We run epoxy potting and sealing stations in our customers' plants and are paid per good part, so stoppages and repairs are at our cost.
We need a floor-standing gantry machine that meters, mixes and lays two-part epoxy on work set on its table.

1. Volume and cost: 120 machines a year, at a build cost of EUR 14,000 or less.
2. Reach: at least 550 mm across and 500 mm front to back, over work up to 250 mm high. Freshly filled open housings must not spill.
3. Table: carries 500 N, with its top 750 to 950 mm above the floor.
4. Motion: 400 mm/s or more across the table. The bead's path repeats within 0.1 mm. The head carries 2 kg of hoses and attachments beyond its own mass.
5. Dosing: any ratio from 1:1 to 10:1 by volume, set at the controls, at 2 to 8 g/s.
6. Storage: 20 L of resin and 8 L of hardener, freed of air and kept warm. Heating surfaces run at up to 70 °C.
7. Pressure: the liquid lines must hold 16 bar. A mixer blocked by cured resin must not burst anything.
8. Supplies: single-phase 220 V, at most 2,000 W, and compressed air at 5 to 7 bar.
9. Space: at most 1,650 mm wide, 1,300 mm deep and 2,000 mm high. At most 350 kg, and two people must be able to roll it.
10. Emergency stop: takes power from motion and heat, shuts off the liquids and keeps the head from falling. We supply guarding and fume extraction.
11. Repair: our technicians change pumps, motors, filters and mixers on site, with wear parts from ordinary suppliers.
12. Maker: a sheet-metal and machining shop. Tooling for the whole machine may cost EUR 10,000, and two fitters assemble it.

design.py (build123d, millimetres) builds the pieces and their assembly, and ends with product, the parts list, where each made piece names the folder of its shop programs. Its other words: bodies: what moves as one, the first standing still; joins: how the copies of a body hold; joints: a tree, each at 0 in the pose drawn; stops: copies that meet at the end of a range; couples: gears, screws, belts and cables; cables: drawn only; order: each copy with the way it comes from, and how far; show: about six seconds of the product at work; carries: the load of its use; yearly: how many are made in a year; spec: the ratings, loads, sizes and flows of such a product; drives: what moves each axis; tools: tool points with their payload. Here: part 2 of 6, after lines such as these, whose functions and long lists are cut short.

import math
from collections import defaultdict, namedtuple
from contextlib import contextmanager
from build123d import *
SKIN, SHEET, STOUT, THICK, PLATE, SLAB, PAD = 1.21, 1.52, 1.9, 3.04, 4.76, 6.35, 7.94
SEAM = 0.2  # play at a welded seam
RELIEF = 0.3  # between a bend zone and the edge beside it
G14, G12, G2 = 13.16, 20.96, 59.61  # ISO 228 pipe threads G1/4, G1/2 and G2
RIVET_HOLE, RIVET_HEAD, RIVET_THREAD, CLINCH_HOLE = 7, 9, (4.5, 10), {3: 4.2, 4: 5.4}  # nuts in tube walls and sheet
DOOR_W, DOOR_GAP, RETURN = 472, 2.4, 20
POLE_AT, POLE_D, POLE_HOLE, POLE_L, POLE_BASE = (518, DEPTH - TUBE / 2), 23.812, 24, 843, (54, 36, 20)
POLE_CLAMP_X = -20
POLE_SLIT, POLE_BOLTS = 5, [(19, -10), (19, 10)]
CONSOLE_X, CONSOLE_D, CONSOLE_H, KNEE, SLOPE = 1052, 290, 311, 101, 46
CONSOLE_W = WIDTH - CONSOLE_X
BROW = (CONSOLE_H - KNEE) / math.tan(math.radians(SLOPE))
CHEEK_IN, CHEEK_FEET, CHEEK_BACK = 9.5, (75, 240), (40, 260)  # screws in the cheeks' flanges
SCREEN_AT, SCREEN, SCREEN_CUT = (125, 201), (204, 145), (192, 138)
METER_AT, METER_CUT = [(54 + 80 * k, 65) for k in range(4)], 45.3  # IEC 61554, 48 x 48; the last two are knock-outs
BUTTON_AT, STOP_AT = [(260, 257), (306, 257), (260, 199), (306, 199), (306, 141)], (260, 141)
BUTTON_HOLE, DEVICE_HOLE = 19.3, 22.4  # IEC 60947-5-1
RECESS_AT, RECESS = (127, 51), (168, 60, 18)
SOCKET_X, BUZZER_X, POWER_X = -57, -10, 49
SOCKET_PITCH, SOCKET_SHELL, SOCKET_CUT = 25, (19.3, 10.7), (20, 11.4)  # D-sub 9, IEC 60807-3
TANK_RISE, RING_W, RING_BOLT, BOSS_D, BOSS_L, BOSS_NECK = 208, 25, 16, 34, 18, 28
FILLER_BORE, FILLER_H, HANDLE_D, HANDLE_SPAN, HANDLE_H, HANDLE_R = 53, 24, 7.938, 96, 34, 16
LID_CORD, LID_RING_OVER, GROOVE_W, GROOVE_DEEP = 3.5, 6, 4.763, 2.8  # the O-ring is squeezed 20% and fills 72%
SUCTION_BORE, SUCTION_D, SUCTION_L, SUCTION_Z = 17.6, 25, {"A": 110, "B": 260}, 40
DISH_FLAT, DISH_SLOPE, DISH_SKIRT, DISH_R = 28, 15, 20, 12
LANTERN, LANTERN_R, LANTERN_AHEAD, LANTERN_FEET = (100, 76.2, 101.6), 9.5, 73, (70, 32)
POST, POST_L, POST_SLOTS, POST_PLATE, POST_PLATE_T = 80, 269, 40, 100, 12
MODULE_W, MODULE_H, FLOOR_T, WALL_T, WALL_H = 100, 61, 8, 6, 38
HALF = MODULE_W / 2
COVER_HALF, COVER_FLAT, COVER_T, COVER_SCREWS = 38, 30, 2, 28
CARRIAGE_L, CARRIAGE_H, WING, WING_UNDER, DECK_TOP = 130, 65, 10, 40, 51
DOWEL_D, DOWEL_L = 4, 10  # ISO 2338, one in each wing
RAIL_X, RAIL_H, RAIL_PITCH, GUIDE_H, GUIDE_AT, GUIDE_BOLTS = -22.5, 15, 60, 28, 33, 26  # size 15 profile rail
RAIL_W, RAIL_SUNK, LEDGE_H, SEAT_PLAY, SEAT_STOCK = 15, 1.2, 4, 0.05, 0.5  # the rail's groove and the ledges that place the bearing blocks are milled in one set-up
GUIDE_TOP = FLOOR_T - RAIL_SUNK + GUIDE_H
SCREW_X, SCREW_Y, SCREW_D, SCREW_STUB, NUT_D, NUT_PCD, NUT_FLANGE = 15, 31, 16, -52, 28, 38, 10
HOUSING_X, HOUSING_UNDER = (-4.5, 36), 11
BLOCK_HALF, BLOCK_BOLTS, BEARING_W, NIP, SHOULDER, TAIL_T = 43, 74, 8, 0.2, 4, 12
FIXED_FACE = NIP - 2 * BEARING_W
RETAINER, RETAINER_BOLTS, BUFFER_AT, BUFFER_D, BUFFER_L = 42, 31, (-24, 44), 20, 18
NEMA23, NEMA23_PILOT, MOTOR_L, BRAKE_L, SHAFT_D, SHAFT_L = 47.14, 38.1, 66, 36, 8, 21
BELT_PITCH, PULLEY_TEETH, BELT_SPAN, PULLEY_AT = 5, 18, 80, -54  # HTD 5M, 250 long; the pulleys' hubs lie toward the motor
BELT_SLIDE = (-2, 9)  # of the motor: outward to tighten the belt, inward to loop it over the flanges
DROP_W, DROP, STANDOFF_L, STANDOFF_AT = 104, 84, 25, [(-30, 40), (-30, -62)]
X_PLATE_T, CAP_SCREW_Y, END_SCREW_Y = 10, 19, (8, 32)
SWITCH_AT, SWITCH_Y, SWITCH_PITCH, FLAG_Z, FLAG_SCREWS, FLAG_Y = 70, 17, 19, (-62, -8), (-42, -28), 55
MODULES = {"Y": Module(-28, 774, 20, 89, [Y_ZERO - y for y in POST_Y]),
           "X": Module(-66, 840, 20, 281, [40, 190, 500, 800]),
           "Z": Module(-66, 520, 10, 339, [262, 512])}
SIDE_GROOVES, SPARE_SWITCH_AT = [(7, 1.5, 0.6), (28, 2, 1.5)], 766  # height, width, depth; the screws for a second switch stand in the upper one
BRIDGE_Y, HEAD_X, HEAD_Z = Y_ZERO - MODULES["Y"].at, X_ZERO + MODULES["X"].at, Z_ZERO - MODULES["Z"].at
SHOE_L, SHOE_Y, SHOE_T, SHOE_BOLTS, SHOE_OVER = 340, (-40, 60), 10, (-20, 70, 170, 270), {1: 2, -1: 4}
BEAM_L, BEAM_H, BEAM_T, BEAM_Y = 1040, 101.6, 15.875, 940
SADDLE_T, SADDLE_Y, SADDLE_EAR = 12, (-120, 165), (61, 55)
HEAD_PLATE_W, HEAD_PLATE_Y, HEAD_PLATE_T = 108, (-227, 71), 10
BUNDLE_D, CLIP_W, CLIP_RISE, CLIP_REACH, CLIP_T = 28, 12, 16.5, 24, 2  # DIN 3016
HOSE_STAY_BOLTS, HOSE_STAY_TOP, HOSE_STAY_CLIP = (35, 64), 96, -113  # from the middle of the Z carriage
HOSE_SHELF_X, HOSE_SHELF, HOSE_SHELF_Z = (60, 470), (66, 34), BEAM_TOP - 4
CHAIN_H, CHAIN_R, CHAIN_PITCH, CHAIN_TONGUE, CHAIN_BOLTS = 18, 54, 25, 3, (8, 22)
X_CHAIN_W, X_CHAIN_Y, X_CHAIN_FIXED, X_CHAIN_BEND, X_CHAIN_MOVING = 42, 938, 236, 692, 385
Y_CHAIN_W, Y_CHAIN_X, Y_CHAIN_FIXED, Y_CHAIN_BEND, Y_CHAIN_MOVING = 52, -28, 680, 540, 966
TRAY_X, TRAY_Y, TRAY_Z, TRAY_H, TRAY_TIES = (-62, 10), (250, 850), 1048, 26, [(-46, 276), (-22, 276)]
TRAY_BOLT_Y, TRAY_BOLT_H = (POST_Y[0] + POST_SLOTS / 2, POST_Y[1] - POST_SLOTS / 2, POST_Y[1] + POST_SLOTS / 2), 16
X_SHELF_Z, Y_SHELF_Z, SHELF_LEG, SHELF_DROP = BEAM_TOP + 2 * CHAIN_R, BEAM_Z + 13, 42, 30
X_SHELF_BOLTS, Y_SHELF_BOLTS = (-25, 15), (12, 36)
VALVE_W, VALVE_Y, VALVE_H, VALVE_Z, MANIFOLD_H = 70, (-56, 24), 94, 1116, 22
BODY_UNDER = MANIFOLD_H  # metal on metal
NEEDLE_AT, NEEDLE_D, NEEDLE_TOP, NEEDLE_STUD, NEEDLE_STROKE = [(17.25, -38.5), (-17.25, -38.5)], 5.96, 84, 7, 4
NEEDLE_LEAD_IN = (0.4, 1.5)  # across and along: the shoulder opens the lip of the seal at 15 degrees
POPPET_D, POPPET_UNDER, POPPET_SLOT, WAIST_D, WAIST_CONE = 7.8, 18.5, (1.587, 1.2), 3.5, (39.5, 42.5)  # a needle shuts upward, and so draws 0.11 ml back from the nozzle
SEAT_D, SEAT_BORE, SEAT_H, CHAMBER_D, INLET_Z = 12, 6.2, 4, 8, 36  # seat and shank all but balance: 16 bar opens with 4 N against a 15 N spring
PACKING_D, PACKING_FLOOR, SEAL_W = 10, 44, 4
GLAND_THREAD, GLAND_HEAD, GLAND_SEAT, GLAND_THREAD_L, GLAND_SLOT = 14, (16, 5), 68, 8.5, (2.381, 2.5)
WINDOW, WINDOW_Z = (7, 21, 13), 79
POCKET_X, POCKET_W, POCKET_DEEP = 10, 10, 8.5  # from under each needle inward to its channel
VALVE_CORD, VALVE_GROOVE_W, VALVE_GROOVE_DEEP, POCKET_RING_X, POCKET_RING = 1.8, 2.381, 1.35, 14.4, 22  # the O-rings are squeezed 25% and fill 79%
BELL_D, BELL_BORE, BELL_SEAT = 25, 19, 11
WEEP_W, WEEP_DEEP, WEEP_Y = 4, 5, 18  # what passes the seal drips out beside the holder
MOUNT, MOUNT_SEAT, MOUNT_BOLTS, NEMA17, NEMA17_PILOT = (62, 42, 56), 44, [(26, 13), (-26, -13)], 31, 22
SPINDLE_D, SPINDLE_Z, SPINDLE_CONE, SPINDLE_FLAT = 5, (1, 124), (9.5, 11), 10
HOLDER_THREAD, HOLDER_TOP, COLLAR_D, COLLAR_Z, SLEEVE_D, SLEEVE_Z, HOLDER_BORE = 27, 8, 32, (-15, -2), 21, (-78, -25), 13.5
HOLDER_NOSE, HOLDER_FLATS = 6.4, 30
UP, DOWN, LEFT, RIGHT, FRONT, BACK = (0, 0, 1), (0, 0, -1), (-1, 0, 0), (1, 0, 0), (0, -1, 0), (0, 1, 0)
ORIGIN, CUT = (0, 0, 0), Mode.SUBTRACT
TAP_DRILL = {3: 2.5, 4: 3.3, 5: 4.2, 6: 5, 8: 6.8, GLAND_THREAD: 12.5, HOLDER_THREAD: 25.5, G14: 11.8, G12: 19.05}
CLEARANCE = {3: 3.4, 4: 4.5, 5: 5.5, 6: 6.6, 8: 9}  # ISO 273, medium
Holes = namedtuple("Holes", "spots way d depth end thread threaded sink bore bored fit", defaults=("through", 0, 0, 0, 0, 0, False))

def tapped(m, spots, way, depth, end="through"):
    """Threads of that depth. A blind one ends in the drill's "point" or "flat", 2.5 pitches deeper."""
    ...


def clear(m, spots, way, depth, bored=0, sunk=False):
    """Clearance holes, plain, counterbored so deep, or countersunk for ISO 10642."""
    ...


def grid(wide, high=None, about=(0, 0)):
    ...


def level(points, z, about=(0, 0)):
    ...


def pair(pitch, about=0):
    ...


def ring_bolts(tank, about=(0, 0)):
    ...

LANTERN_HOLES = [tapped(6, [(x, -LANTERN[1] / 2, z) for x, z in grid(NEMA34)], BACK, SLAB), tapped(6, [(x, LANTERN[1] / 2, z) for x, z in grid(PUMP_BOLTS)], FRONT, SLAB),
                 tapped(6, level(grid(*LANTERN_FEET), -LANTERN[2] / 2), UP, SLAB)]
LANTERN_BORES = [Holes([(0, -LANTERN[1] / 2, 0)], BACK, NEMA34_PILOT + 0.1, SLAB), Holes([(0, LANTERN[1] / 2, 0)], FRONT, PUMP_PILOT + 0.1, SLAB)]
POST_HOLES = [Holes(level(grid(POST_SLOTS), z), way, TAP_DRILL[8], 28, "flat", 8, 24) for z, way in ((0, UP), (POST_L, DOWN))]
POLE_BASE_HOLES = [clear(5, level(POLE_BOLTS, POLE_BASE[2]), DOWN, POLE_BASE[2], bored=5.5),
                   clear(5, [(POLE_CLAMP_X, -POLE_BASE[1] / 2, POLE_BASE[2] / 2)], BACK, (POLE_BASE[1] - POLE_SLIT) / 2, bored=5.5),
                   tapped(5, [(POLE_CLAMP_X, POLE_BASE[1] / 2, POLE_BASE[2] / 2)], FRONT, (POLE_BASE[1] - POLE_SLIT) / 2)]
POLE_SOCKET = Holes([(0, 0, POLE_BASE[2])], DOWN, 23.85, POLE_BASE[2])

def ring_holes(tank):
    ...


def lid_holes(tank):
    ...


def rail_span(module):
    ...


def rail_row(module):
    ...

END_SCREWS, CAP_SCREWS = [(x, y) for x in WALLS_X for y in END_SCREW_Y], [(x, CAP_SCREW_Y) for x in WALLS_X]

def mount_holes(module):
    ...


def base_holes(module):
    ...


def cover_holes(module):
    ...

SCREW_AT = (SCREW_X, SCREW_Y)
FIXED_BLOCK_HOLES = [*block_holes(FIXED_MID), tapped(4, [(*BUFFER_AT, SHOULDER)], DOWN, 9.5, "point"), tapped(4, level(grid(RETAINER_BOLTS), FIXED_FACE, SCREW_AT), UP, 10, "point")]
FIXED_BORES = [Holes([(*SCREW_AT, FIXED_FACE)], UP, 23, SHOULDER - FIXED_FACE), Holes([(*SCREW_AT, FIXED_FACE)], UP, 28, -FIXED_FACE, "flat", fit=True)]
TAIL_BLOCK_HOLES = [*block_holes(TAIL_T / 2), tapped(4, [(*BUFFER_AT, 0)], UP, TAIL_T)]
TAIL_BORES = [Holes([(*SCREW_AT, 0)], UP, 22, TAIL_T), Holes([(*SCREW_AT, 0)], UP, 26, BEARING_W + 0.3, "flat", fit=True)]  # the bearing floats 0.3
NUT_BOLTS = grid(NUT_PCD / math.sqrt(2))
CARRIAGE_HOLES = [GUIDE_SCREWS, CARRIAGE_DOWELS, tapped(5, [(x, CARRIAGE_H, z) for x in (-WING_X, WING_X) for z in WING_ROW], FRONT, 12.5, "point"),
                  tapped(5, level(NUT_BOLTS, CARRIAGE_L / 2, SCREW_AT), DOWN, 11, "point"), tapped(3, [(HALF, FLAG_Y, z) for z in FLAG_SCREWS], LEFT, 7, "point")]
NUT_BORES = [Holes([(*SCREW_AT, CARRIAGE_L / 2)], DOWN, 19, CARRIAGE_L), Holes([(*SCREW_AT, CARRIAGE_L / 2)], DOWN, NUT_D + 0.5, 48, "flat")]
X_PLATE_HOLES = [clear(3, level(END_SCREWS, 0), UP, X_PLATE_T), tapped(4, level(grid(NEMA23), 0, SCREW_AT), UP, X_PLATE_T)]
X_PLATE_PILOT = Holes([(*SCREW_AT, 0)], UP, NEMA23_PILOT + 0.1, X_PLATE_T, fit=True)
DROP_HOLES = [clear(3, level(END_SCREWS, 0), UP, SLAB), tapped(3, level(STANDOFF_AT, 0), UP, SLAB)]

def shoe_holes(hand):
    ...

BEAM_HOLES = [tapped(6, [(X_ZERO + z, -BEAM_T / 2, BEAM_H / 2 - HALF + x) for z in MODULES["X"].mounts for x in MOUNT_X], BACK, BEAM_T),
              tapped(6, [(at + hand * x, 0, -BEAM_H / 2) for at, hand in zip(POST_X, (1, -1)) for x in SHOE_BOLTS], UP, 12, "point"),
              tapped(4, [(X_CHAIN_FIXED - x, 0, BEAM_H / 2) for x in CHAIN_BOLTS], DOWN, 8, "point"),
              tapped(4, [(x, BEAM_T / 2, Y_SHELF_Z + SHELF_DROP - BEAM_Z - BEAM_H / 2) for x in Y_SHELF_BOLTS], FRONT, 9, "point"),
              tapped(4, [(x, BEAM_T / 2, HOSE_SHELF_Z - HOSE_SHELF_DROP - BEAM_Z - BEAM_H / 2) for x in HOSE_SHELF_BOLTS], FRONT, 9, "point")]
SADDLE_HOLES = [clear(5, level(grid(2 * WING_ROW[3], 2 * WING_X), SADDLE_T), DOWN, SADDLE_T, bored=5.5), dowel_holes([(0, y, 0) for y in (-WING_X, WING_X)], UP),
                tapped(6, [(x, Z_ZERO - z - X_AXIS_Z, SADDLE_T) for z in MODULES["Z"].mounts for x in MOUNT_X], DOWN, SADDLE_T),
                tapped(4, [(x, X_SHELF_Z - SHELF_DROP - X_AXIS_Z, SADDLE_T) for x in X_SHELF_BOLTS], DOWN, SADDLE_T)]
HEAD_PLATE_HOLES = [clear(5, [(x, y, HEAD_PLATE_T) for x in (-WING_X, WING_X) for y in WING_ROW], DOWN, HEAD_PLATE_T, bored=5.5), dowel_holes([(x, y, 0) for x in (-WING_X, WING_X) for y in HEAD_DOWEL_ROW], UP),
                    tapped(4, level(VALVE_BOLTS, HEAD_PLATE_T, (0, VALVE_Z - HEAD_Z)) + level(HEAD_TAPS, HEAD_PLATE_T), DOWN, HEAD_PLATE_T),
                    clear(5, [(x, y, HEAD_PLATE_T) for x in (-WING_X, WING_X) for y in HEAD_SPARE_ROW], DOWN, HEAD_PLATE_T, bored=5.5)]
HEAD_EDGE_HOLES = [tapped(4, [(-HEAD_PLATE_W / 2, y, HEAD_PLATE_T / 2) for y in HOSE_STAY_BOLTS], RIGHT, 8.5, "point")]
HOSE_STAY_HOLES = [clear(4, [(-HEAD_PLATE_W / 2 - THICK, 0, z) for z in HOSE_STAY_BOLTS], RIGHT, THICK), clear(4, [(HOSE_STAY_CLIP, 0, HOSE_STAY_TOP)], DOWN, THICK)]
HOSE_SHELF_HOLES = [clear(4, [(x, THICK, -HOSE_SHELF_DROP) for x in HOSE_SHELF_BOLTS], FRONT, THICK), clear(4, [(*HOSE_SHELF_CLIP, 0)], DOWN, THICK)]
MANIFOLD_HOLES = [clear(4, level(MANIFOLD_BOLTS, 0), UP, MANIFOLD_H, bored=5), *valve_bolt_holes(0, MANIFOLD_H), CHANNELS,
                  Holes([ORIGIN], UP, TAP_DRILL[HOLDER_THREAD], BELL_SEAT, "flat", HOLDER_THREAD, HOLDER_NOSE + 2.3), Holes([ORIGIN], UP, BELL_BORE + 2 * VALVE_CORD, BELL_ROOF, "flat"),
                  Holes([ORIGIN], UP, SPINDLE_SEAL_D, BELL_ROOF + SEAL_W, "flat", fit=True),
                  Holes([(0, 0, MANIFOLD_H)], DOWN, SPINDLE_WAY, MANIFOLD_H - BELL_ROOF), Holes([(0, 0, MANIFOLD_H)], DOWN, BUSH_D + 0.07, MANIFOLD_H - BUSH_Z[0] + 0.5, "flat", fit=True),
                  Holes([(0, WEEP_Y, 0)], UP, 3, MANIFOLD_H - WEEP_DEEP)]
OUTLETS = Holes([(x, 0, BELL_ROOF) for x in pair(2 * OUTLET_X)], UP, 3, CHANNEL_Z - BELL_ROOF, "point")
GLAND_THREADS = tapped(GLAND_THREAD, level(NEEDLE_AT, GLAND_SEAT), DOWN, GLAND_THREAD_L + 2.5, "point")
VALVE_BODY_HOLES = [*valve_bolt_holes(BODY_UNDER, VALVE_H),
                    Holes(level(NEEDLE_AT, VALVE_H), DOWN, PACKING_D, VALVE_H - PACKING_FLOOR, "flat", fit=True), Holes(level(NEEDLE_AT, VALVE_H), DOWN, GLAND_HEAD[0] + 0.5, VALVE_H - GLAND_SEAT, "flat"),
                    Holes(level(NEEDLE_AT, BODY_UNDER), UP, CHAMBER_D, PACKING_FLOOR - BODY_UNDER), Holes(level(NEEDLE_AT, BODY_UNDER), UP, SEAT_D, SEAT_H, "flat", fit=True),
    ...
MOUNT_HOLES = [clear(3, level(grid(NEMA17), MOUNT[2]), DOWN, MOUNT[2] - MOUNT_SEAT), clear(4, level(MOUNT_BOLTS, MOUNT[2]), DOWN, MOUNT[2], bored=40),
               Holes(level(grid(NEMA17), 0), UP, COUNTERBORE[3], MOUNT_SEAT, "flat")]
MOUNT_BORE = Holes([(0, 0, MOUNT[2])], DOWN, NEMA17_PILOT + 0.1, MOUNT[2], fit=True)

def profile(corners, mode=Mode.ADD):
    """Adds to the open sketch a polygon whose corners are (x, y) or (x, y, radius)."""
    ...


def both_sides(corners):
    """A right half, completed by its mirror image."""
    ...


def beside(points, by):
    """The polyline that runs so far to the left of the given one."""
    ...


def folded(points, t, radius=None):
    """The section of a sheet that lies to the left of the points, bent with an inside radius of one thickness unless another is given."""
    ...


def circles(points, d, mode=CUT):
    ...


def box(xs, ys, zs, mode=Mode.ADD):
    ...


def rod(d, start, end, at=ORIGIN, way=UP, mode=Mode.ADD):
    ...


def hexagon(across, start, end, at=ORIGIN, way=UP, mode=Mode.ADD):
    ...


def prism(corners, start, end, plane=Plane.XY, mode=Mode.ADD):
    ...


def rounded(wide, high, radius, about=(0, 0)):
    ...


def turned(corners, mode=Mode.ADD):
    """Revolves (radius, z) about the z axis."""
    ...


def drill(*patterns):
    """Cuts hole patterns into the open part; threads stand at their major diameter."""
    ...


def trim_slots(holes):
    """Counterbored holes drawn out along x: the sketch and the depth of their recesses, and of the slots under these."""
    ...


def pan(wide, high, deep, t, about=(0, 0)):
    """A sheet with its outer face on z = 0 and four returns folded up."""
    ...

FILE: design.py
def pole_slit():
    with BuildSketch(Plane.XY.offset(POLE_BASE[2])) as slit, Locations((POLE_CLAMP_X, 0)):
        SlotCenterToCenter(POLE_HOLE, POLE_SLIT)
    return slit.sketch


def make_pole_block():
    with BuildPart() as block:
        with BuildSketch():
            RectangleRounded(*POLE_BASE[:2], 2)
        extrude(amount=POLE_BASE[2])
        drill(POLE_SOCKET, *POLE_BASE_HOLES)
    return block.part


def make_pole_base():
    """A slit clamp."""
    with BuildPart() as base:
        add(make_pole_block())
        extrude(pole_slit(), amount=-POLE_BASE[2], mode=CUT)
    return base.part


# ---------------------------------------------------------------- console
CONSOLE_LINE = [(CONSOLE_D, CONSOLE_H - RETURN), (CONSOLE_D, CONSOLE_H), (BROW, CONSOLE_H), (0, KNEE), (0, 0)]
CONSOLE_FACE = Plane((0, 0, KNEE), RIGHT, (0, -math.sin(math.radians(SLOPE)), math.cos(math.radians(SLOPE))))


def make_console_shell():
    with BuildPart() as shell:
        with BuildSketch(Plane.YZ):
            profile(folded(CONSOLE_LINE, SHEET))
        extrude(amount=CONSOLE_W)
        with BuildSketch(CONSOLE_FACE):
            with Locations(*METER_AT):
                Rectangle(METER_CUT, METER_CUT)
            with Locations(*METER_AT[2:]):  # each knock-out hangs on four tabs
                Rectangle(METER_CUT - 2 * SHEET, METER_CUT - 2 * SHEET, mode=CUT)
                Rectangle(METER_CUT, 2, mode=CUT)
                Rectangle(2, METER_CUT, mode=CUT)
            with Locations(SCREEN_AT):
                Rectangle(*SCREEN_CUT)
            circles(BUTTON_AT, BUTTON_HOLE, Mode.ADD)
            circles([STOP_AT], DEVICE_HOLE, Mode.ADD)
        extrude(amount=-SHEET, mode=CUT)
        with BuildSketch(Plane.XZ), Locations(RECESS_AT):
            Rectangle(*RECESS[:2])
        extrude(amount=-SHEET, mode=CUT)
    return shell.part


def make_cheek(hand):
    """A side of the console, with a foot and a rear flange turned inward."""
    edge, (_, _, brow, knee, _) = 2 * SHEET + RELIEF, beside(CONSOLE_LINE, SHEET)
    with BuildPart() as cheek:
        with BuildSketch(Plane.YZ):
            profile([(SHEET, edge), (CONSOLE_D - edge, edge), (CONSOLE_D - edge, brow[1]), (*brow, SHEET), (*knee, SHEET)])
        extrude(amount=SHEET)
        prism(folded([(0, RETURN), (0, 0), (RETURN, 0)], SHEET), -SHEET, edge - CONSOLE_D, Plane.XZ)
        prism(folded([(RETURN, CONSOLE_D), (0, CONSOLE_D), (0, CONSOLE_D - RETURN)], SHEET), edge, CONSOLE_H - RETURN - 1)
        drill(clear(5, [(CHEEK_IN, y, 0) for y in CHEEK_FEET], UP, SHEET), Holes([(CHEEK_IN, CONSOLE_D, z) for z in CHEEK_BACK], FRONT, 3.3, SHEET))
        if hand < 0:
            mirror(about=Plane.YZ, mode=Mode.REPLACE)
    return cheek.part


SOCKET_SCREWS = [(x, 0) for x in pair(SOCKET_PITCH, SOCKET_X)]
CONSOLE_BACK_SCREWS = [(x, z) for x in (CHEEK_IN, CONSOLE_W - CHEEK_IN) for z in CHEEK_BACK]


def make_recess():
    with BuildPart() as recess:
        pan(RECESS[0] + 2 * SHEET, RECESS[1] + 2 * SHEET, RECESS[2], SHEET)
        with BuildSketch():
            circles([(BUZZER_X, 0), (POWER_X, 0)], DEVICE_HOLE, Mode.ADD)
            with Locations((SOCKET_X, 0)):
                RectangleRounded(*SOCKET_CUT, 1)
                SlotCenterToCenter(SOCKET_PITCH, 3.2)
        extrude(amount=SHEET, mode=CUT)
    return recess.part


def make_console_back():
    with BuildPart() as back:
        with BuildSketch():
            with Locations((CONSOLE_W / 2, CONSOLE_H / 2)):
                RectangleRounded(CONSOLE_W - 2, CONSOLE_H - 4, 3)
            circles(CONSOLE_BACK_SCREWS, CLEARANCE[5])
        extrude(amount=SKIN)
    return back.part


# ---------------------------------------------------------------- tanks and pumps
def dish_line(tank):
    """The outside of a dished bottom, from the outlet to the rim."""
    rise = (tank.d / 2 - DISH_FLAT) * math.tan(math.radians(DISH_SLOPE))
    return [(BOSS_NECK / 2 + SEAM / 2, 0), (DISH_FLAT, 0), (tank.d / 2, rise), (tank.d / 2, rise + DISH_SKIRT)]


def make_tank_shell(tank):
    with BuildPart() as shell:
        with BuildSketch():
            Circle(tank.d / 2)
            Circle(tank.d / 2 - SHEET, mode=CUT)
        extrude(amount=tank.sunk + TANK_RISE)
    return shell.part


def make_tank_bottom(tank):
    with BuildPart() as bottom:
        with BuildSketch(Plane.XZ):
            profile(folded(dish_line(tank), SHEET, DISH_R))
        revolve(axis=Axis.Z)
    return bottom.part


def make_tank_ring(tank):
    """Carries the tank on the deck."""
    with BuildPart() as ring:
        with BuildSketch():
            Circle(tank.d / 2 + RING_W)
            Circle(tank.d / 2 + SEAM / 2, mode=CUT)
        extrude(amount=PAD)
        drill(*ring_holes(tank))
    return ring.part


def groove_radius(tank):
    """The ring lies against the groove's inner wall, where the vacuum draws it."""
    return (tank.d + LID_RING_OVER + GROOVE_W) / 2


def make_tank_rim(tank):
    with BuildPart() as rim:
        add(make_tank_ring(tank))
        with BuildSketch(Plane.XY.offset(PAD)):
            Circle(groove_radius(tank) + GROOVE_W / 2)
            Circle(groove_radius(tank) - GROOVE_W / 2, mode=CUT)
        extrude(amount=-GROOVE_DEEP, mode=CUT)
    return rim.part


def make_tank_lid(tank):
    with BuildPart() as lid:
        with BuildSketch():
            Circle(tank.d / 2 + RING_W)
            circles(ring_bolts(tank), 7)
            circles([tank.filler], FILLER_BORE)
        extrude(amount=SLAB)
        drill(*lid_holes(tank))
    return lid.part


def make_lid_handle():
    left, right = pair(HANDLE_SPAN)
    with BuildPart() as handle:
        with BuildLine(Plane.YZ) as bow:
            FilletPolyline((left, 0), (left, HANDLE_H), (right, HANDLE_H), (right, 0), radius=HANDLE_R)
        with BuildSketch(), Locations((0, left)):
            Circle(HANDLE_D / 2)
        sweep(path=bow.wire())
    return handle.part


BOSS_LINE = [(BOSS_NECK / 2, SHEET), (BOSS_NECK / 2, 0), (BOSS_D / 2, 0), (BOSS_D / 2, -BOSS_L)]
BOSS_HOLES = [tapped(G12, [(0, 0, SHEET)], DOWN, BOSS_L + SHEET)]


def make_outlet_boss():
    with BuildPart() as boss:
        with BuildSketch(Plane.XZ):
            profile([(0, SHEET), *BOSS_LINE, (0, -BOSS_L)])
        revolve(axis=Axis.Z)
        drill(*BOSS_HOLES)
    return boss.part


def make_lantern():
    """A length of box section between a NEMA 34 motor and its pump."""
    with BuildPart() as lantern:
        with BuildSketch(Plane.YZ):
            RectangleRounded(*LANTERN[1:], LANTERN_R)
            RectangleRounded(LANTERN[1] - 2 * SLAB, LANTERN[2] - 2 * SLAB, LANTERN_R - SLAB, mode=CUT)
        extrude(amount=LANTERN[0] / 2, both=True)
        drill(*LANTERN_BORES, *LANTERN_HOLES)
    return lantern.part


# ---------------------------------------------------------------- posts and modules
def make_post():
    """80 x 80 profile with eight 8 mm slots."""
    face = POST / 2
    slot = both_sides([(4.1, face + 1), (4.1, face - 4), (10, face - 4), (10, face - 7.5), (5, face - 12.5)])
    arm = [(13.5, 13.5), (13.5, face - 18), (7.5, face - 11), (7.5, face - 2.5), (-7.5, face - 2.5), (-7.5, face - 11), (-13.5, face - 18)]
    with BuildPart() as post:
        with BuildSketch():
            RectangleRounded(POST, POST, 4)
            with PolarLocations(0, 4), Locations(*[(x, 0) for x in pair(POST_SLOTS)]):
                profile(slot, CUT)
            profile([(x * c - y * s, x * s + y * c) for c, s in ((1, 0), (0, 1), (-1, 0), (0, -1)) for x, y in arm], CUT)
            with Locations(*grid(POST - 10.5)):
                RectangleRounded(5, 5, 1, mode=CUT)
            circles(grid(POST_SLOTS), TAP_DRILL[8])
        extrude(amount=POST_L)
        drill(*POST_HOLES)
    return post.part


def make_post_plate(holes):
    with BuildPart() as plate:
        with BuildSketch():
            RectangleRounded(POST_PLATE, POST_PLATE, 2)
        extrude(amount=POST_PLATE_T)
        drill(*holes)
    return plate.part


def make_module_extrusion(module):
    """With stock on its floor and ledges."""
    grooves = [p for y, wide, deep in SIDE_GROOVES for p in ((HALF, y - wide / 2), (HALF - deep, y - wide / 2), (HALF - deep, y + wide / 2), (HALF, y + wide / 2))]
    ledge = [(HALF - WALL_T, FLOOR_T + LEDGE_H), (BLOCK_HALF - SEAT_STOCK, FLOOR_T + LEDGE_H), (BLOCK_HALF - SEAT_STOCK, FLOOR_T + SEAT_STOCK, 0.5)]
    with BuildPart() as bar:
        with BuildSketch(Plane.XY.offset(module.start)):
            profile(both_sides([(HALF, 0, 1), *grooves, (HALF, WALL_H, 2), (HALF - WALL_T, WALL_H, 0.5), *ledge]))
        extrude(amount=module.tail + TAIL_T - module.start)
    return bar.part


BLOCK_SEAT, RAIL_SEAT = pair(2 * BLOCK_HALF + SEAT_PLAY), pair(RAIL_W + SEAT_PLAY, RAIL_X)


def make_module_base(module):
    along = module.start, module.tail + TAIL_T
    with BuildPart() as base:
        add(make_module_extrusion(module))
        box(BLOCK_SEAT, (FLOOR_T, WALL_H), along, CUT)
        box(RAIL_SEAT, (FLOOR_T - RAIL_SUNK, FLOOR_T), along, CUT)
        drill(*base_holes(module).values())
        if module is MODULES["Y"]:
            for slots, deep in trim_slots(mount_holes(module)):
                extrude(slots, amount=-deep, mode=CUT)
    return base.part


def make_module_cover(module):
    with BuildPart() as cover:
        with BuildSketch(Plane.XY.offset(module.start + 0.5)):
            profile(folded(both_sides([(COVER_HALF, MODULE_H - 8), (COVER_HALF, MODULE_H - 4.5), (COVER_FLAT, MODULE_H)]), COVER_T, 1))
        extrude(amount=module.tail + TAIL_T - module.start - 1)
        drill(cover_holes(module))
    return cover.part


BLOCK_OUTLINE = both_sides([(BLOCK_HALF, FLOOR_T, 1), (BLOCK_HALF, 47, 1), (COVER_FLAT - 2, MODULE_H - COVER_T, 1)])


def make_fixed_block():
    with BuildPart() as block:
        with BuildSketch(Plane.XY.offset(FIXED_FACE)):
            profile(BLOCK_OUTLINE)
        extrude(amount=SHOULDER - FIXED_FACE)
        drill(*FIXED_BORES, *FIXED_BLOCK_HOLES)
    return block.part


def make_tail_block():
    with BuildPart() as block:
        with BuildSketch():
            profile(BLOCK_OUTLINE)
        extrude(amount=TAIL_T)
        drill(*TAIL_BORES, *TAIL_BLOCK_HOLES)
    return block.part


def make_retainer():
    with BuildPart() as retainer:
        with BuildSketch():
            RectangleRounded(RETAINER, RETAINER, 5)
            Circle(12, mode=CUT)
            circles(grid(RETAINER_BOLTS), CLEARANCE[4])
        extrude(amount=THICK)
    return retainer.part


def make_carriage():
    """Sits on the guide blocks, holds the ball nut, and reaches up on both sides of the cover."""
    side = [(HALF - WALL_T - 2, GUIDE_TOP), (HALF - WALL_T - 2, WING_UNDER), (HALF, WING_UNDER), (HALF, CARRIAGE_H), (HALF - WING, CARRIAGE_H), (HALF - WING, DECK_TOP)]
    housing = [(HOUSING_X[0], GUIDE_TOP), (HOUSING_X[0], HOUSING_UNDER), (HOUSING_X[1], HOUSING_UNDER), (HOUSING_X[1], GUIDE_TOP)]
    with BuildPart() as carriage:
        with BuildSketch():
            profile(both_sides(side) + housing)
        extrude(amount=CARRIAGE_L / 2, both=True)
        drill(*NUT_BORES, *CARRIAGE_HOLES)
    return carriage.part


def make_end_cap():
    with BuildPart() as cap:
        with BuildSketch():
            profile(both_sides([(HALF + 1, 0, 1), (HALF + 1, WALL_H - 2, 8), (COVER_HALF + 2, MODULE_H - 4, 8), (COVER_FLAT - 2, MODULE_H + 0.5, 8)]))
            circles(CAP_SCREWS, CLEARANCE[3])
        extrude(amount=THICK)
    return cap.part


DROP_AT, DROP_H, MOTOR_AT = (0, (MODULE_H - DROP) / 2), MODULE_H + DROP, (SCREW_X, SCREW_Y - BELT_SPAN)


def make_drop_plate():
    """Carries a motor folded under its module; the slots tension the belt."""
    with BuildPart() as plate:
        with BuildSketch():
            with Locations(DROP_AT):
                RectangleRounded(DROP_W, DROP_H, 2)
            circles([SCREW_AT], 22)
            with Locations((MOTOR_AT[0], MOTOR_AT[1] + sum(BELT_SLIDE) / 2)):
                SlotCenterToCenter(BELT_SLIDE[1] - BELT_SLIDE[0], NEMA23_PILOT + 0.6, rotation=90, mode=CUT)
                with Locations(*grid(NEMA23)):
                    SlotCenterToCenter(BELT_SLIDE[1] - BELT_SLIDE[0], 4.6, rotation=90, mode=CUT)
        extrude(amount=SLAB)
        drill(*DROP_HOLES)
    return plate.part


def make_belt_cover():
    with BuildPart() as cover:
        pan(DROP_W, DROP_H, STANDOFF_L + SKIN - 0.5, SKIN, DROP_AT)
        drill(clear(3, level(STANDOFF_AT, 0), UP, SKIN))
    return cover.part


def make_x_motor_plate():
    """Carries the X motor, and the Z motor too."""
    with BuildPart() as plate:
        with BuildSketch(), Locations((0, MODULE_H / 2 + 0.5)):
            RectangleRounded(MODULE_W + 1, MODULE_H, 2)
        extrude(amount=X_PLATE_T)
        drill(X_PLATE_PILOT, *X_PLATE_HOLES)
    return plate.part


def make_flag(low, t):
    """The home flag, or the spacer between it and the carriage."""
    with BuildPart() as flag:
        with BuildSketch(Plane.YZ):
            profile([(low, FLAG_Z[0], 1), (FLAG_Y + 7, FLAG_Z[0], 2), (FLAG_Y + 7, FLAG_Z[1], 2), (low, FLAG_Z[1], 1)])
        extrude(amount=t)
        drill(flag_holes(t))
    return flag.part


def flag_holes(t):
    return clear(3, [(0, FLAG_Y, z) for z in FLAG_SCREWS], RIGHT, t)


# ---------------------------------------------------------------- bridge and saddle
def make_shoe(hand):
    """Joins a Y carriage to the beam: the left one by dowels, the right one by slots."""
    carriage, beam, dowels = shoe_holes(hand)
    with BuildPart() as shoe:
        with BuildSketch(), Locations((hand * (SHOE_L / 2 - HALF - SHOE_OVER[hand]), sum(SHOE_Y) / 2)):
            RectangleRounded(SHOE_L, SHOE_Y[1] - SHOE_Y[0], 2)
        extrude(amount=SHOE_T)
        drill(beam)
        if hand > 0:
            drill(carriage, dowels)
        else:
            for slots, deep in trim_slots(carriage):
                extrude(slots, amount=-deep, mode=CUT)
    return shoe.part


def make_beam():
    with BuildPart() as beam:
        with BuildSketch(Plane.YZ):
            Rectangle(BEAM_T, BEAM_H)
        extrude(amount=BEAM_L)
        drill(*BEAM_HOLES)
    return beam.part


def make_saddle_plate():
    ear, reach = SADDLE_EAR
    with BuildPart() as plate:
        with BuildSketch():
            profile(both_sides([(HALF, SADDLE_Y[0], 3), (HALF, -reach, 7), (ear, -reach, 3), (ear, reach, 3), (HALF, reach, 7), (HALF, SADDLE_Y[1], 3)]))
        extrude(amount=SADDLE_T)
        drill(*SADDLE_HOLES)
    return plate.part


def make_head_plate():
    with BuildPart() as plate:
        with BuildSketch(), Locations((0, sum(HEAD_PLATE_Y) / 2)):
            RectangleRounded(HEAD_PLATE_W, HEAD_PLATE_Y[1] - HEAD_PLATE_Y[0], 3)
        extrude(amount=HEAD_PLATE_T)
        drill(*HEAD_PLATE_HOLES, *HEAD_EDGE_HOLES)
    return plate.part


def make_tray():
    with BuildPart() as tray:
        with BuildSketch(Plane.XZ.offset(-TRAY_Y[1])):
            profile(folded([(TRAY_X[0], TRAY_H), (TRAY_X[0], 0), (TRAY_X[1], 0), (TRAY_X[1], TRAY_H)], THICK))
        extrude(amount=TRAY_Y[1] - TRAY_Y[0])
        drill(clear(6, [(TRAY_X[1], y, TRAY_BOLT_H) for y in TRAY_BOLT_Y], LEFT, THICK), clear(5, level(TRAY_TIES, 0), UP, THICK), *TRAY_HOLES)
    return tray.part


TRAY_HOLES = [clear(4, [(Y_CHAIN_X, Y_CHAIN_FIXED + y, 0) for y in CHAIN_BOLTS], UP, THICK)]
X_SHELF_HOLES = [tapped(4, [(X_CHAIN_MOVING - x - HEAD_X, CARRIAGE_H + BEAM_T / 2, 0) for x in CHAIN_BOLTS], DOWN, PLATE)]
Y_SHELF_HOLES = [tapped(4, [(Y_CHAIN_X, Y_CHAIN_MOVING + y - BEAM_Y - BEAM_T, -PLATE) for y in CHAIN_BOLTS], UP, PLATE)]


def make_x_chain_bracket():
    """On the back of the saddle plate"""
    with BuildPart() as bracket:
        with BuildSketch(Plane.YZ.offset(-42)):
            profile(folded([(CARRIAGE_H + 20, 0), (0, 0), (0, -SHELF_LEG)], PLATE))
        extrude(amount=70)
        drill(clear(4, [(x, 0, -SHELF_DROP) for x in X_SHELF_BOLTS], BACK, PLATE), *X_SHELF_HOLES)
    return bracket.part


def make_y_chain_bracket():
    """On the back of the beam's left end"""
    with BuildPart() as bracket:
        with BuildSketch(Plane.YZ.offset(2)):
            profile(folded([(0, SHELF_LEG), (0, -PLATE), (40, -PLATE)], PLATE))
        extrude(amount=44)
        box((Y_CHAIN_X - Y_CHAIN_W / 2, 2), (2 * PLATE + 1, 40), (-PLATE, 0))
        drill(clear(4, [(x, 0, SHELF_DROP) for x in Y_SHELF_BOLTS], BACK, PLATE), *Y_SHELF_HOLES)
    return bracket.part


def make_hose_shelf():
    """On the back of the beam; the hoses' loop rolls along it"""
    with BuildPart() as shelf:
        with BuildSketch(Plane.YZ.offset(HOSE_SHELF_X[0])):
            profile(folded([(HOSE_SHELF[0], 0), (0, 0), (0, -HOSE_SHELF[1])], THICK))
        extrude(amount=HOSE_SHELF_X[1] - HOSE_SHELF_X[0])
        drill(*HOSE_SHELF_HOLES)
    return shelf.part


def make_hose_stay():
    """On the head plate's left edge; it takes the hoses' pull off the valve's fittings."""
    with BuildPart() as stay:
        with BuildSketch(Plane.XZ):
            profile(folded([(-HEAD_PLATE_W / 2, HOSE_STAY_BOLTS[0] - 8), (-HEAD_PLATE_W / 2, HOSE_STAY_TOP), (HOSE_STAY_CLIP - 8, HOSE_STAY_TOP)], THICK))
        extrude(amount=CLIP_W / 2, both=True)
        drill(*HOSE_STAY_HOLES)
    return stay.part


# ---------------------------------------------------------------- valve
VALVE_OUTLINE = rounded(VALVE_W, VALVE_Y[1] - VALVE_Y[0], 1, (0, sum(VALVE_Y) / 2))


def valve_windows():
    with BuildSketch(Plane.XZ.offset(-VALVE_Y[0])) as windows, Locations(*[(x, WINDOW_Z) for x, _ in NEEDLE_AT]):
        SlotOverall(WINDOW[1], WINDOW[0], rotation=90)
    return windows.sketch


POCKET_RINGS = [(x, NEEDLE_AT[0][1]) for x in pair(2 * POCKET_RING_X)]
POCKET_GROOVE_R = POCKET_RING / 2 + VALVE_CORD - VALVE_GROOVE_W / 2  # the ring lies against the groove's outer wall


def manifold_pockets():
    with BuildSketch(Plane.XY.offset(MANIFOLD_H)) as pockets, Locations(*[((x + math.copysign(POCKET_X, x)) / 2, y) for x, y in NEEDLE_AT]):
        SlotCenterToCenter(NEEDLE_AT[0][0] - POCKET_X, POCKET_W)
    return pockets.sketch


def weep_slot():
    with BuildSketch(Plane.XY.offset(MANIFOLD_H)) as slot, Locations((0, WEEP_Y / 2)):
        SlotCenterToCenter(WEEP_Y, WEEP_W, rotation=90)
    return slot.sketch


def make_valve_body():
    with BuildPart() as body:
        with BuildSketch(Plane.XY.offset(BODY_UNDER)):
            profile(VALVE_OUTLINE)
        extrude(amount=VALVE_H - BODY_UNDER)
        drill(*VALVE_BODY_HOLES, GLAND_THREADS)
        extrude(valve_windows(), amount=-WINDOW[2], mode=CUT)
    return body.part

def make_manifold():
    """Leads resin and hardener apart to the mixer's bell."""
    with BuildPart() as manifold:
        with BuildSketch():
            profile(VALVE_OUTLINE)
        extrude(amount=MANIFOLD_H)
        extrude(manifold_pockets(), amount=-POCKET_DEEP, mode=CUT)
        extrude(weep_slot(), amount=-WEEP_DEEP, mode=CUT)
        with BuildSketch(Plane.XY.offset(MANIFOLD_H)), Locations(*POCKET_RINGS):
            Circle(POCKET_GROOVE_R + VALVE_GROOVE_W / 2)
            Circle(POCKET_GROOVE_R - VALVE_GROOVE_W / 2, mode=CUT)
        extrude(amount=-VALVE_GROOVE_DEEP, mode=CUT)
        drill(*MANIFOLD_HOLES, OUTLETS)
    return manifold.part


def make_mixer_mount():
    with BuildPart() as mount:
        with BuildSketch():
            RectangleRounded(*MOUNT[:2], 3)
        extrude(amount=MOUNT[2])
        drill(MOUNT_BORE, *MOUNT_HOLES)
    return mount.part


NEEDLE_LINE = [(1.5, NEEDLE_TOP + NEEDLE_STUD), (2, NEEDLE_TOP + NEEDLE_STUD - 0.5), (2, NEEDLE_TOP),
               (NEEDLE_D / 2 - NEEDLE_LEAD_IN[0], NEEDLE_TOP), (NEEDLE_D / 2, NEEDLE_TOP - NEEDLE_LEAD_IN[1])]
WAIST_LINE = [(NEEDLE_D / 2, WAIST_CONE[1]), (WAIST_D / 2, WAIST_CONE[0]), *((d / 2, BODY_UNDER + (SEAT_BORE - d) / 2) for d in (WAIST_D, POPPET_D))]  # it ends in the 90 degree cone that seats
NEEDLE_RELIEF = (3, NEEDLE_TOP, NEEDLE_TOP + 1.5)  # diameter, from, to
GLAND_NOSE, GLAND_BORE, GLAND_TOP = PACKING_FLOOR + SEAL_W + 0.2, NEEDLE_D + 0.06, GLAND_SEAT + GLAND_HEAD[1]
GLAND_LINE = [(PACKING_D / 2 - 0.4, GLAND_NOSE), (PACKING_D / 2 - 0.03, GLAND_NOSE + 0.5), (PACKING_D / 2 - 0.03, GLAND_SEAT - GLAND_THREAD_L), (GLAND_THREAD / 2 - 1, GLAND_SEAT - GLAND_THREAD_L),
              (GLAND_THREAD / 2, GLAND_SEAT - GLAND_THREAD_L + 1), (GLAND_THREAD / 2, GLAND_SEAT), (GLAND_HEAD[0] / 2, GLAND_SEAT), (GLAND_HEAD[0] / 2, GLAND_TOP)]
GLAND_RELIEF = (GLAND_THREAD - 2.2, GLAND_SEAT - 2.3, GLAND_SEAT)
SPINDLE_LINE = [(1.4, SPINDLE_Z[0]), (2, SPINDLE_Z[0] + 0.6), (2, SPINDLE_CONE[0]), (SPINDLE_D / 2, SPINDLE_CONE[1])]  # the cone leads through the seal, and seats the rotor
SPINDLE_RELIEF = (3, SPINDLE_CONE[0] - 1.5, SPINDLE_CONE[0])
HOLDER_LINE = [(BELL_D / 2, HOLDER_TOP), (BELL_D / 2, HOLDER_NOSE), (HOLDER_THREAD / 2, HOLDER_NOSE - 1), (HOLDER_THREAD / 2, COLLAR_Z[1]), (COLLAR_D / 2 - 0.5, COLLAR_Z[1]), (COLLAR_D / 2, COLLAR_Z[1] - 0.5)]
SLEEVE_LINE = [(SLEEVE_D / 2 - 1, SLEEVE_Z[0]), (SLEEVE_D / 2, SLEEVE_Z[0] + 1), (SLEEVE_D / 2, SLEEVE_Z[1]), (COLLAR_D / 2, COLLAR_Z[0])]
HOLDER_RELIEF = (HOLDER_THREAD - 2.2, COLLAR_Z[1], COLLAR_Z[1] + 2.3)


def thread_relief(d, start, end):
    turned([(d / 2, start), (d, start), (d, end), (d / 2, end)], CUT)


def make_needle():
    """Goes in from below through its seat, and is screwed into the piston rod with thread lock."""
    with BuildPart() as needle:
        with BuildSketch(Plane.XZ):
            profile([(0, NEEDLE_TOP + NEEDLE_STUD), *NEEDLE_LINE, *WAIST_LINE, (POPPET_D / 2, POPPET_UNDER), (0, POPPET_UNDER)])
        revolve(axis=Axis.Z)
        thread_relief(*NEEDLE_RELIEF)
        box(pair(POPPET_SLOT[0]), pair(2 * POPPET_D), (POPPET_UNDER, POPPET_UNDER + POPPET_SLOT[1]), CUT)
    return needle.part


def make_gland():
    """Guides a needle and keeps its seal in; it is screwed down on a shoulder."""
    with BuildPart() as gland:
        with BuildSketch(Plane.XZ):
            profile([(GLAND_BORE / 2, GLAND_NOSE), *GLAND_LINE, (GLAND_BORE / 2, GLAND_TOP)])
        revolve(axis=Axis.Z)
        thread_relief(*GLAND_RELIEF)
        box(pair(GLAND_SLOT[0]), pair(2 * GLAND_HEAD[0]), (GLAND_TOP - GLAND_SLOT[1], GLAND_TOP), CUT)
    return gland.part


SEAT_PRESS = 0.08
SEAT_LINE = [(SEAT_D / 2 - 0.25, 0), ((SEAT_D + SEAT_PRESS) / 2, 0.6), ((SEAT_D + SEAT_PRESS) / 2, SEAT_H)]


def make_seat():
    with BuildPart() as seat:
        with BuildSketch(Plane.XZ):
            profile([(SEAT_BORE / 2, 0), *SEAT_LINE, (SEAT_BORE / 2, SEAT_H)])
        revolve(axis=Axis.Z)
    return seat.part


def make_mixer_holder():
    """Its collar is knurled, and has two flats for a spanner."""
    with BuildPart() as holder:
        with BuildSketch(Plane.XZ):
            profile([(HOLDER_BORE / 2, HOLDER_TOP), *HOLDER_LINE, *reversed(SLEEVE_LINE), (HOLDER_BORE / 2, SLEEVE_Z[0])])
        revolve(axis=Axis.Z)
        thread_relief(*HOLDER_RELIEF)
        box(pair(HOLDER_FLATS), pair(2 * COLLAR_D), (SLEEVE_Z[0], HOLDER_TOP), Mode.INTERSECT)
    return holder.part


FLAT = 0.5  # depth of the flat on a shaft, which faces +y


def flat(d, start, end):
    box((-d, d), (d / 2 - FLAT, d), (start, end), CUT)


def make_mixer_spindle():
    """The rotor hangs on its M4 end, which tightens as it runs clockwise, seen from above."""
    with BuildPart() as spindle:
        with BuildSketch(Plane.XZ):
            profile([(0, SPINDLE_Z[0]), *SPINDLE_LINE, (SPINDLE_D / 2, SPINDLE_Z[1]), (0, SPINDLE_Z[1])])
        revolve(axis=Axis.Z)
        thread_relief(*SPINDLE_RELIEF)
        flat(SPINDLE_D, SPINDLE_Z[1] - SPINDLE_FLAT, SPINDLE_Z[1])
    return spindle.part


# ---------------------------------------------------------------- standard parts, to their catalogue sizes
CAP_HEAD = {3: (5.5, 2.5), 4: (7, 3), 5: (8.5, 4), 6: (10, 5), 8: (13, 6)}  # head, key
SMALL_KEY = {3: 2, 4: 2.5, 5: 3, 6: 4, 8: 5}


def make_screw(kind, m, length):
    r, tip = m / 2, min(0.12 * m, 0.6)
    shank = [(r, tip - length), (r - tip, -length), (0, -length)]
    with BuildPart() as screw:
        if kind == "Cap":
            turned([(0, m), (0.45 * CAP_HEAD[m][0], m), (CAP_HEAD[m][0] / 2, 0.9 * m), (CAP_HEAD[m][0] / 2, 0), (r, 0), *shank])
            hexagon(CAP_HEAD[m][1], 0.45 * m, m, mode=CUT)
        elif kind == "Button":
            turned([(0, 0.55 * m), (0.6 * m, 0.55 * m, 0.3 * m), (0.95 * m, 0.12 * m), (0.95 * m, 0), (r, 0), *shank])
            hexagon(SMALL_KEY[m], 0.2 * m, m, mode=CUT)
        elif kind == "Countersunk":
            turned([(0, 0), (1.12 * m, 0), (r, -0.62 * m), *shank])
            hexagon(SMALL_KEY[m], -0.44 * m, 0, mode=CUT)
        elif kind == "Hexagon":
            turned([(0, 0), (r, 0), *shank])
            hexagon(CAP_HEAD[m][0], 0, 0.66 * m)
        else:
            turned([(0, 0), (r, 0), *shank])
            hexagon(r, -0.4 * length, 0, mode=CUT)
    return screw.part


def make_tapping_screw(d, head, high):
    with BuildPart() as screw:
        turned([(0, high), (head / 2, high, 0.4 * high), (head / 2, 0), (d / 2, 0), (d / 2, 0.8 * d - 9.5), (0.1 * d, -9.5), (0, -9.5)])
        box(pair(head / 2), pair(0.2 * d), (high / 2, high), CUT)
        box(pair(0.2 * d), pair(head / 2), (high / 2, high), CUT)
    return screw.part


def make_rivet_nut():
    r, (neck, long) = RIVET_HOLE / 2, RIVET_THREAD
    with BuildPart() as nut:
        turned([(2.8, 0), (RIVET_HEAD / 2, 0), (r, r - RIVET_HEAD / 2), (r, 0.4 - long), (r - 0.4, -long), (2.5, -long), (2.5, -neck), (2.8, -neck)])
    return nut.part


def make_clinch_nut(m, d, high):
    with BuildPart() as nut:
        turned([(m / 2, -0.9), (CLINCH_HOLE[m] / 2, -0.9), (CLINCH_HOLE[m] / 2, 0), (d / 2, 0), (d / 2, high), (m / 2, high)])
    return nut.part


def make_earth_stud():
    with BuildPart() as stud:
        turned([(0, 0), (2.75, 0), (2.75, 1), (2, 1), (2, 9.6), (1.6, 10), (0, 10)])
    return stud.part


KEY, KEY_L, KEY_SEAT, KEY_AT = 5, 14, 4, 28  # DIN 6885 in a 14 mm shaft


def make_key():
    with BuildPart() as key:
        with BuildSketch(Plane.XZ.offset(-KEY_SEAT)), Locations((0, KEY_AT)):
            SlotOverall(KEY_L, KEY, rotation=90)
        extrude(amount=-KEY)
    return key.part


def make_o_ring(bore, cord):
    with BuildPart() as ring:
        Torus((bore + cord) / 2, cord / 2)
    return ring.part


def make_hose_clip():
    with BuildPart() as clip:
        add(make_sleeve(SUCTION_D, SUCTION_D + 1.4, 9))
        rod(8, -10, 10, (SUCTION_D / 2 + 4.3, 0, 4.5), FRONT)
        hexagon(7, 10, 15, (SUCTION_D / 2 + 4.3, 0, 4.5), FRONT)
    return clip.part


def make_bundle_clip():
    """Its tab lies on z = 0 round the screw, and its loop at -y."""
    with BuildPart() as clip:
        rod(2 * CLIP_RISE, *pair(CLIP_W), (0, -CLIP_REACH, CLIP_RISE), RIGHT)
        box(pair(CLIP_W), (-CLIP_REACH, CLIP_W / 2), (0, CLIP_T))
        rod(BUNDLE_D, *pair(CLIP_W), (0, -CLIP_REACH, CLIP_RISE), RIGHT, CUT)
        drill(clear(4, [ORIGIN], UP, CLIP_T))
    return clip.part


def make_cable_tie():
    with BuildPart() as tie:
        add(make_sleeve(BUNDLE_D, BUNDLE_D + 2, 3.6))
        box(pair(5), (BUNDLE_D / 2 + 0.5, BUNDLE_D / 2 + 5), (-1, 4.6))
    return tie.part


def make_dowel():
    r = DOWEL_D / 2
    with BuildPart() as dowel:
        turned([(0, 0), (r - 0.2, 0), (r, 0.6), (r, DOWEL_L - 0.6), (r - 0.2, DOWEL_L), (0, DOWEL_L)])
    return dowel.part


def make_nut(m, across, high):
    with BuildPart() as nut:
        hexagon(across, 0, high)
        rod(m, 0, high, mode=CUT)
    return nut.part


def make_sleeve(bore, outside, long):
    """Washers, bushes and the rings of bearings."""
    with BuildPart() as sleeve:
        rod(outside, 0, long)
        rod(bore, 0, long, mode=CUT)
    return sleeve.part


def make_toothed_washer():
    with BuildPart() as washer:
        add(make_sleeve(4.3, 8, 0.5))
        with PolarLocations(4, 11):
            Box(1.6, 0.6, 2, mode=CUT)
    return washer.part


def make_lip_seal(shaft, bore):
    """Its two lips look to -z, and are drawn as they stand free, 0.1 into the shaft and into the bore."""
    inner, outer, heel = shaft / 2 - 0.1, bore / 2 + 0.1, shaft / 2 + 0.1
    with BuildPart() as seal:
        turned([(inner, 0), (inner + 0.6, 0), ((shaft + bore) / 4, 2.6), (outer - 0.6, 0), (outer, 0), (outer, 1), (bore / 2, 2.6), (bore / 2, SEAL_W), (heel, SEAL_W), (heel, 2.6), (inner, 1)])
    return seal.part


def make_standoff(m, long):
    with BuildPart() as standoff:
        hexagon(CAP_HEAD[m][0], 0, long)
        rod(m, -2 * m, 0)
        rod(m, long - 7, long, mode=CUT)
    return standoff.part


def make_pivot_screw():
    with BuildPart() as screw:
        turned([(0, -9.5), (2.5, -9.5), (2.5, 0), (3, 0), (3, 10), (5, 10), (5, 14.5), (0, 14.5)])
        hexagon(3, 12.1, 14.5, mode=CUT)
    return screw.part


def make_slot_nut():
    with BuildPart() as nut:
        prism(both_sides([(3.8, -1), (3.8, -4), (7, -4), (7, -7), (4, -10)]), -10, 10, Plane.XZ)
        rod(5, -10, 0, mode=CUT)
    return nut.part


def make_circlip():
    with BuildPart() as clip:
        add(make_sleeve(9.6, 14, 1))
        box(pair(1.5), (0, 8), (0, 1), CUT)
    return clip.part


def make_bearing_nut():
    with BuildPart() as nut:
        hexagon(19, 0, 7)
        rod(17, 7, 8)
        rod(12, 0, 8, mode=CUT)
    return nut.part


def make_grommet(hole, panel):
    r = hole / 2
    with BuildPart() as grommet:
        turned([(r - 2, -1.5), (r + 1.5, -1.5), (r + 1.5, 0), (r, 0), (r, panel), (r + 1.5, panel), (r + 1.5, panel + 1.5), (r - 2, panel + 1.5)])
    return grommet.part


def make_buffer(d, long):
    with BuildPart() as buffer:
        turned([(0, -6), (2, -6), (2, 0), (d / 2, 0), (d / 2, long, 2), (0, long)])
    return buffer.part


# ---------------------------------------------------------------- bought drive parts
def rail_section(play=0):
    return both_sides([(7.5 + play, -play), (7.5 + play, 6.8), (5.5 + play, 8.7), (5.5 + play, 10.2), (7.5 + play, 12), (7.5 + play, RAIL_H + play)])


def rail_screws(module):
    return Holes([(0, RAIL_H, z) for z in rail_row(module)], FRONT, 4.5, RAIL_H, bore=7.5, bored=5.3)


def make_guide_rail(module):
    with BuildPart() as rail:
        prism(rail_section(), *rail_span(module))
        drill(rail_screws(module))
    return rail.part


GUIDE_THREADS = Holes([(x, GUIDE_H, z) for x, z in grid(GUIDE_BOLTS)], FRONT, 4, 5, "flat", 4, 5)


def make_guide_block():
    with BuildPart() as block:
        box(pair(34), (4.3, GUIDE_H), pair(39.4))
        box(pair(33), (4.3, GUIDE_H - 1.2), pair(61.4))
        prism(rail_section(0.15), *pair(62), mode=CUT)
        drill(GUIDE_THREADS)
    return block.part


def make_ball_screw(module):
    end, r = module.tail, SCREW_D / 2
    with BuildPart() as screw:
        turned([(0, SCREW_STUB), (3.5, SCREW_STUB), (4, SCREW_STUB + 0.5), (4, -26), (5.5, -26), (6, -25.5), (6, 0), (r, 0), (r, end), (5, end),
                (5, end + 8), (4.8, end + 8), (4.8, end + 9.1), (5, end + 9.1), (5, end + 10.5), (4.5, end + 11), (0, end + 11)])
        flat(SHAFT_D, SCREW_STUB, SCREW_STUB + 20)
    return screw.part


def make_ball_nut():
    with BuildPart() as nut:
        rod(48, 0, NUT_FLANGE)
        box(pair(48), pair(40), (0, NUT_FLANGE), Mode.INTERSECT)
        rod(NUT_D, -46, 0)
        rod(SCREW_D + 0.4, -46, NUT_FLANGE, mode=CUT)
        drill(clear(5, level(NUT_BOLTS, 0), UP, NUT_FLANGE))
    return nut.part


def make_motor_case(side, long, bolts, hole, pilot, shaft, flange):
    """A stepper's stator and end bells, its flange on z = 0; flutes at the corners leave room for the screws."""
    with BuildPart() as case:
        prism(rounded(side, side, 4), -long, 0)
        for x, y in grid(bolts + 10):
            prism(rounded(10 + 1.8 * hole, 10 + 1.8 * hole, 0.8 * hole, (x, y)), -long, -flange, mode=CUT)
        rod(pilot, 0, 1.6)
        rod(shaft + 0.2, -20, 1.6, mode=CUT)
        drill(Holes(level(grid(bolts), 0), DOWN, hole, flange))
    return case.part


def make_motor_cap(long, plug):
    """The encoder's or the brake's housing behind a NEMA 23 motor."""
    with BuildPart() as cap:
        prism(both_sides([(12, -28), (28, -12), (28, 12), (12, 28)]), -long, 0)
        if plug:
            box((28, 40), pair(16), (3 - long, 0))
            box((30, 40), pair(16), (0, 22))
    return cap.part


def make_shaft(d, long, keyed=False):
    with BuildPart() as shaft:
        turned([(0, -19), (d / 2, -19), (d / 2, long - 0.5), (d / 2 - 0.5, long), (0, long)])
        if keyed:
            add(make_key(), mode=CUT)
        else:
            flat(d, long - 15, long)
    return shaft.part


MIXER_MOTOR_THREADS = Holes(level(grid(NEMA17), 0), DOWN, 3, 5, "flat", 3, 5)


def make_mixer_motor_bells():
    with BuildPart() as bells:
        prism(rounded(42, 42, 4), -9, 0)
        prism(rounded(42, 42, 4), -50, -39)
        box((-27, -21), pair(16), (-49, -41))
        rod(NEMA17_PILOT, 0, 2)
        rod(SPINDLE_D + 0.2, -9, 2, mode=CUT)
        drill(MIXER_MOTOR_THREADS)
    return bells.part


def make_mixer_motor_stator():
    with BuildPart() as stator:
        prism(both_sides([(15, -21), (21, -15), (21, 15), (15, 21)]), -39, -9)
        rod(SPINDLE_D + 0.2, -20, -9, mode=CUT)
    return stator.part


Coupling = namedtuple("Coupling", "bore d long keyed", defaults=[False])
X_COUPLING, PUMP_COUPLING, MIXER_COUPLING = Coupling(SHAFT_D, 25, 30), Coupling(14, 34, 38, True), Coupling(SPINDLE_D, 18, 20)


def coupling_threads(size):
    return tapped(4, [(0, size.d / 2, z) for z in pair(0.6 * size.long)], FRONT, size.d / 2 - (KEY_SEAT + KEY + 0.3 if size.keyed else size.bore / 2 - 1))


def make_coupling(size):
    with BuildPart() as coupling:
        rod(size.d, *pair(size.long))
        thread_relief(size.d - 3, *pair(size.long / 5))
        rod(size.bore, *pair(size.long), mode=CUT)
        if size.keyed:
            box(pair(KEY), (0, KEY_SEAT + KEY + 0.3), pair(size.long), CUT)
        drill(coupling_threads(size))
    return coupling.part


PITCH_R = PULLEY_TEETH * BELT_PITCH / (2 * math.pi)
PULLEY_THREAD = tapped(4, [(0, 10, 17)], FRONT, 7)
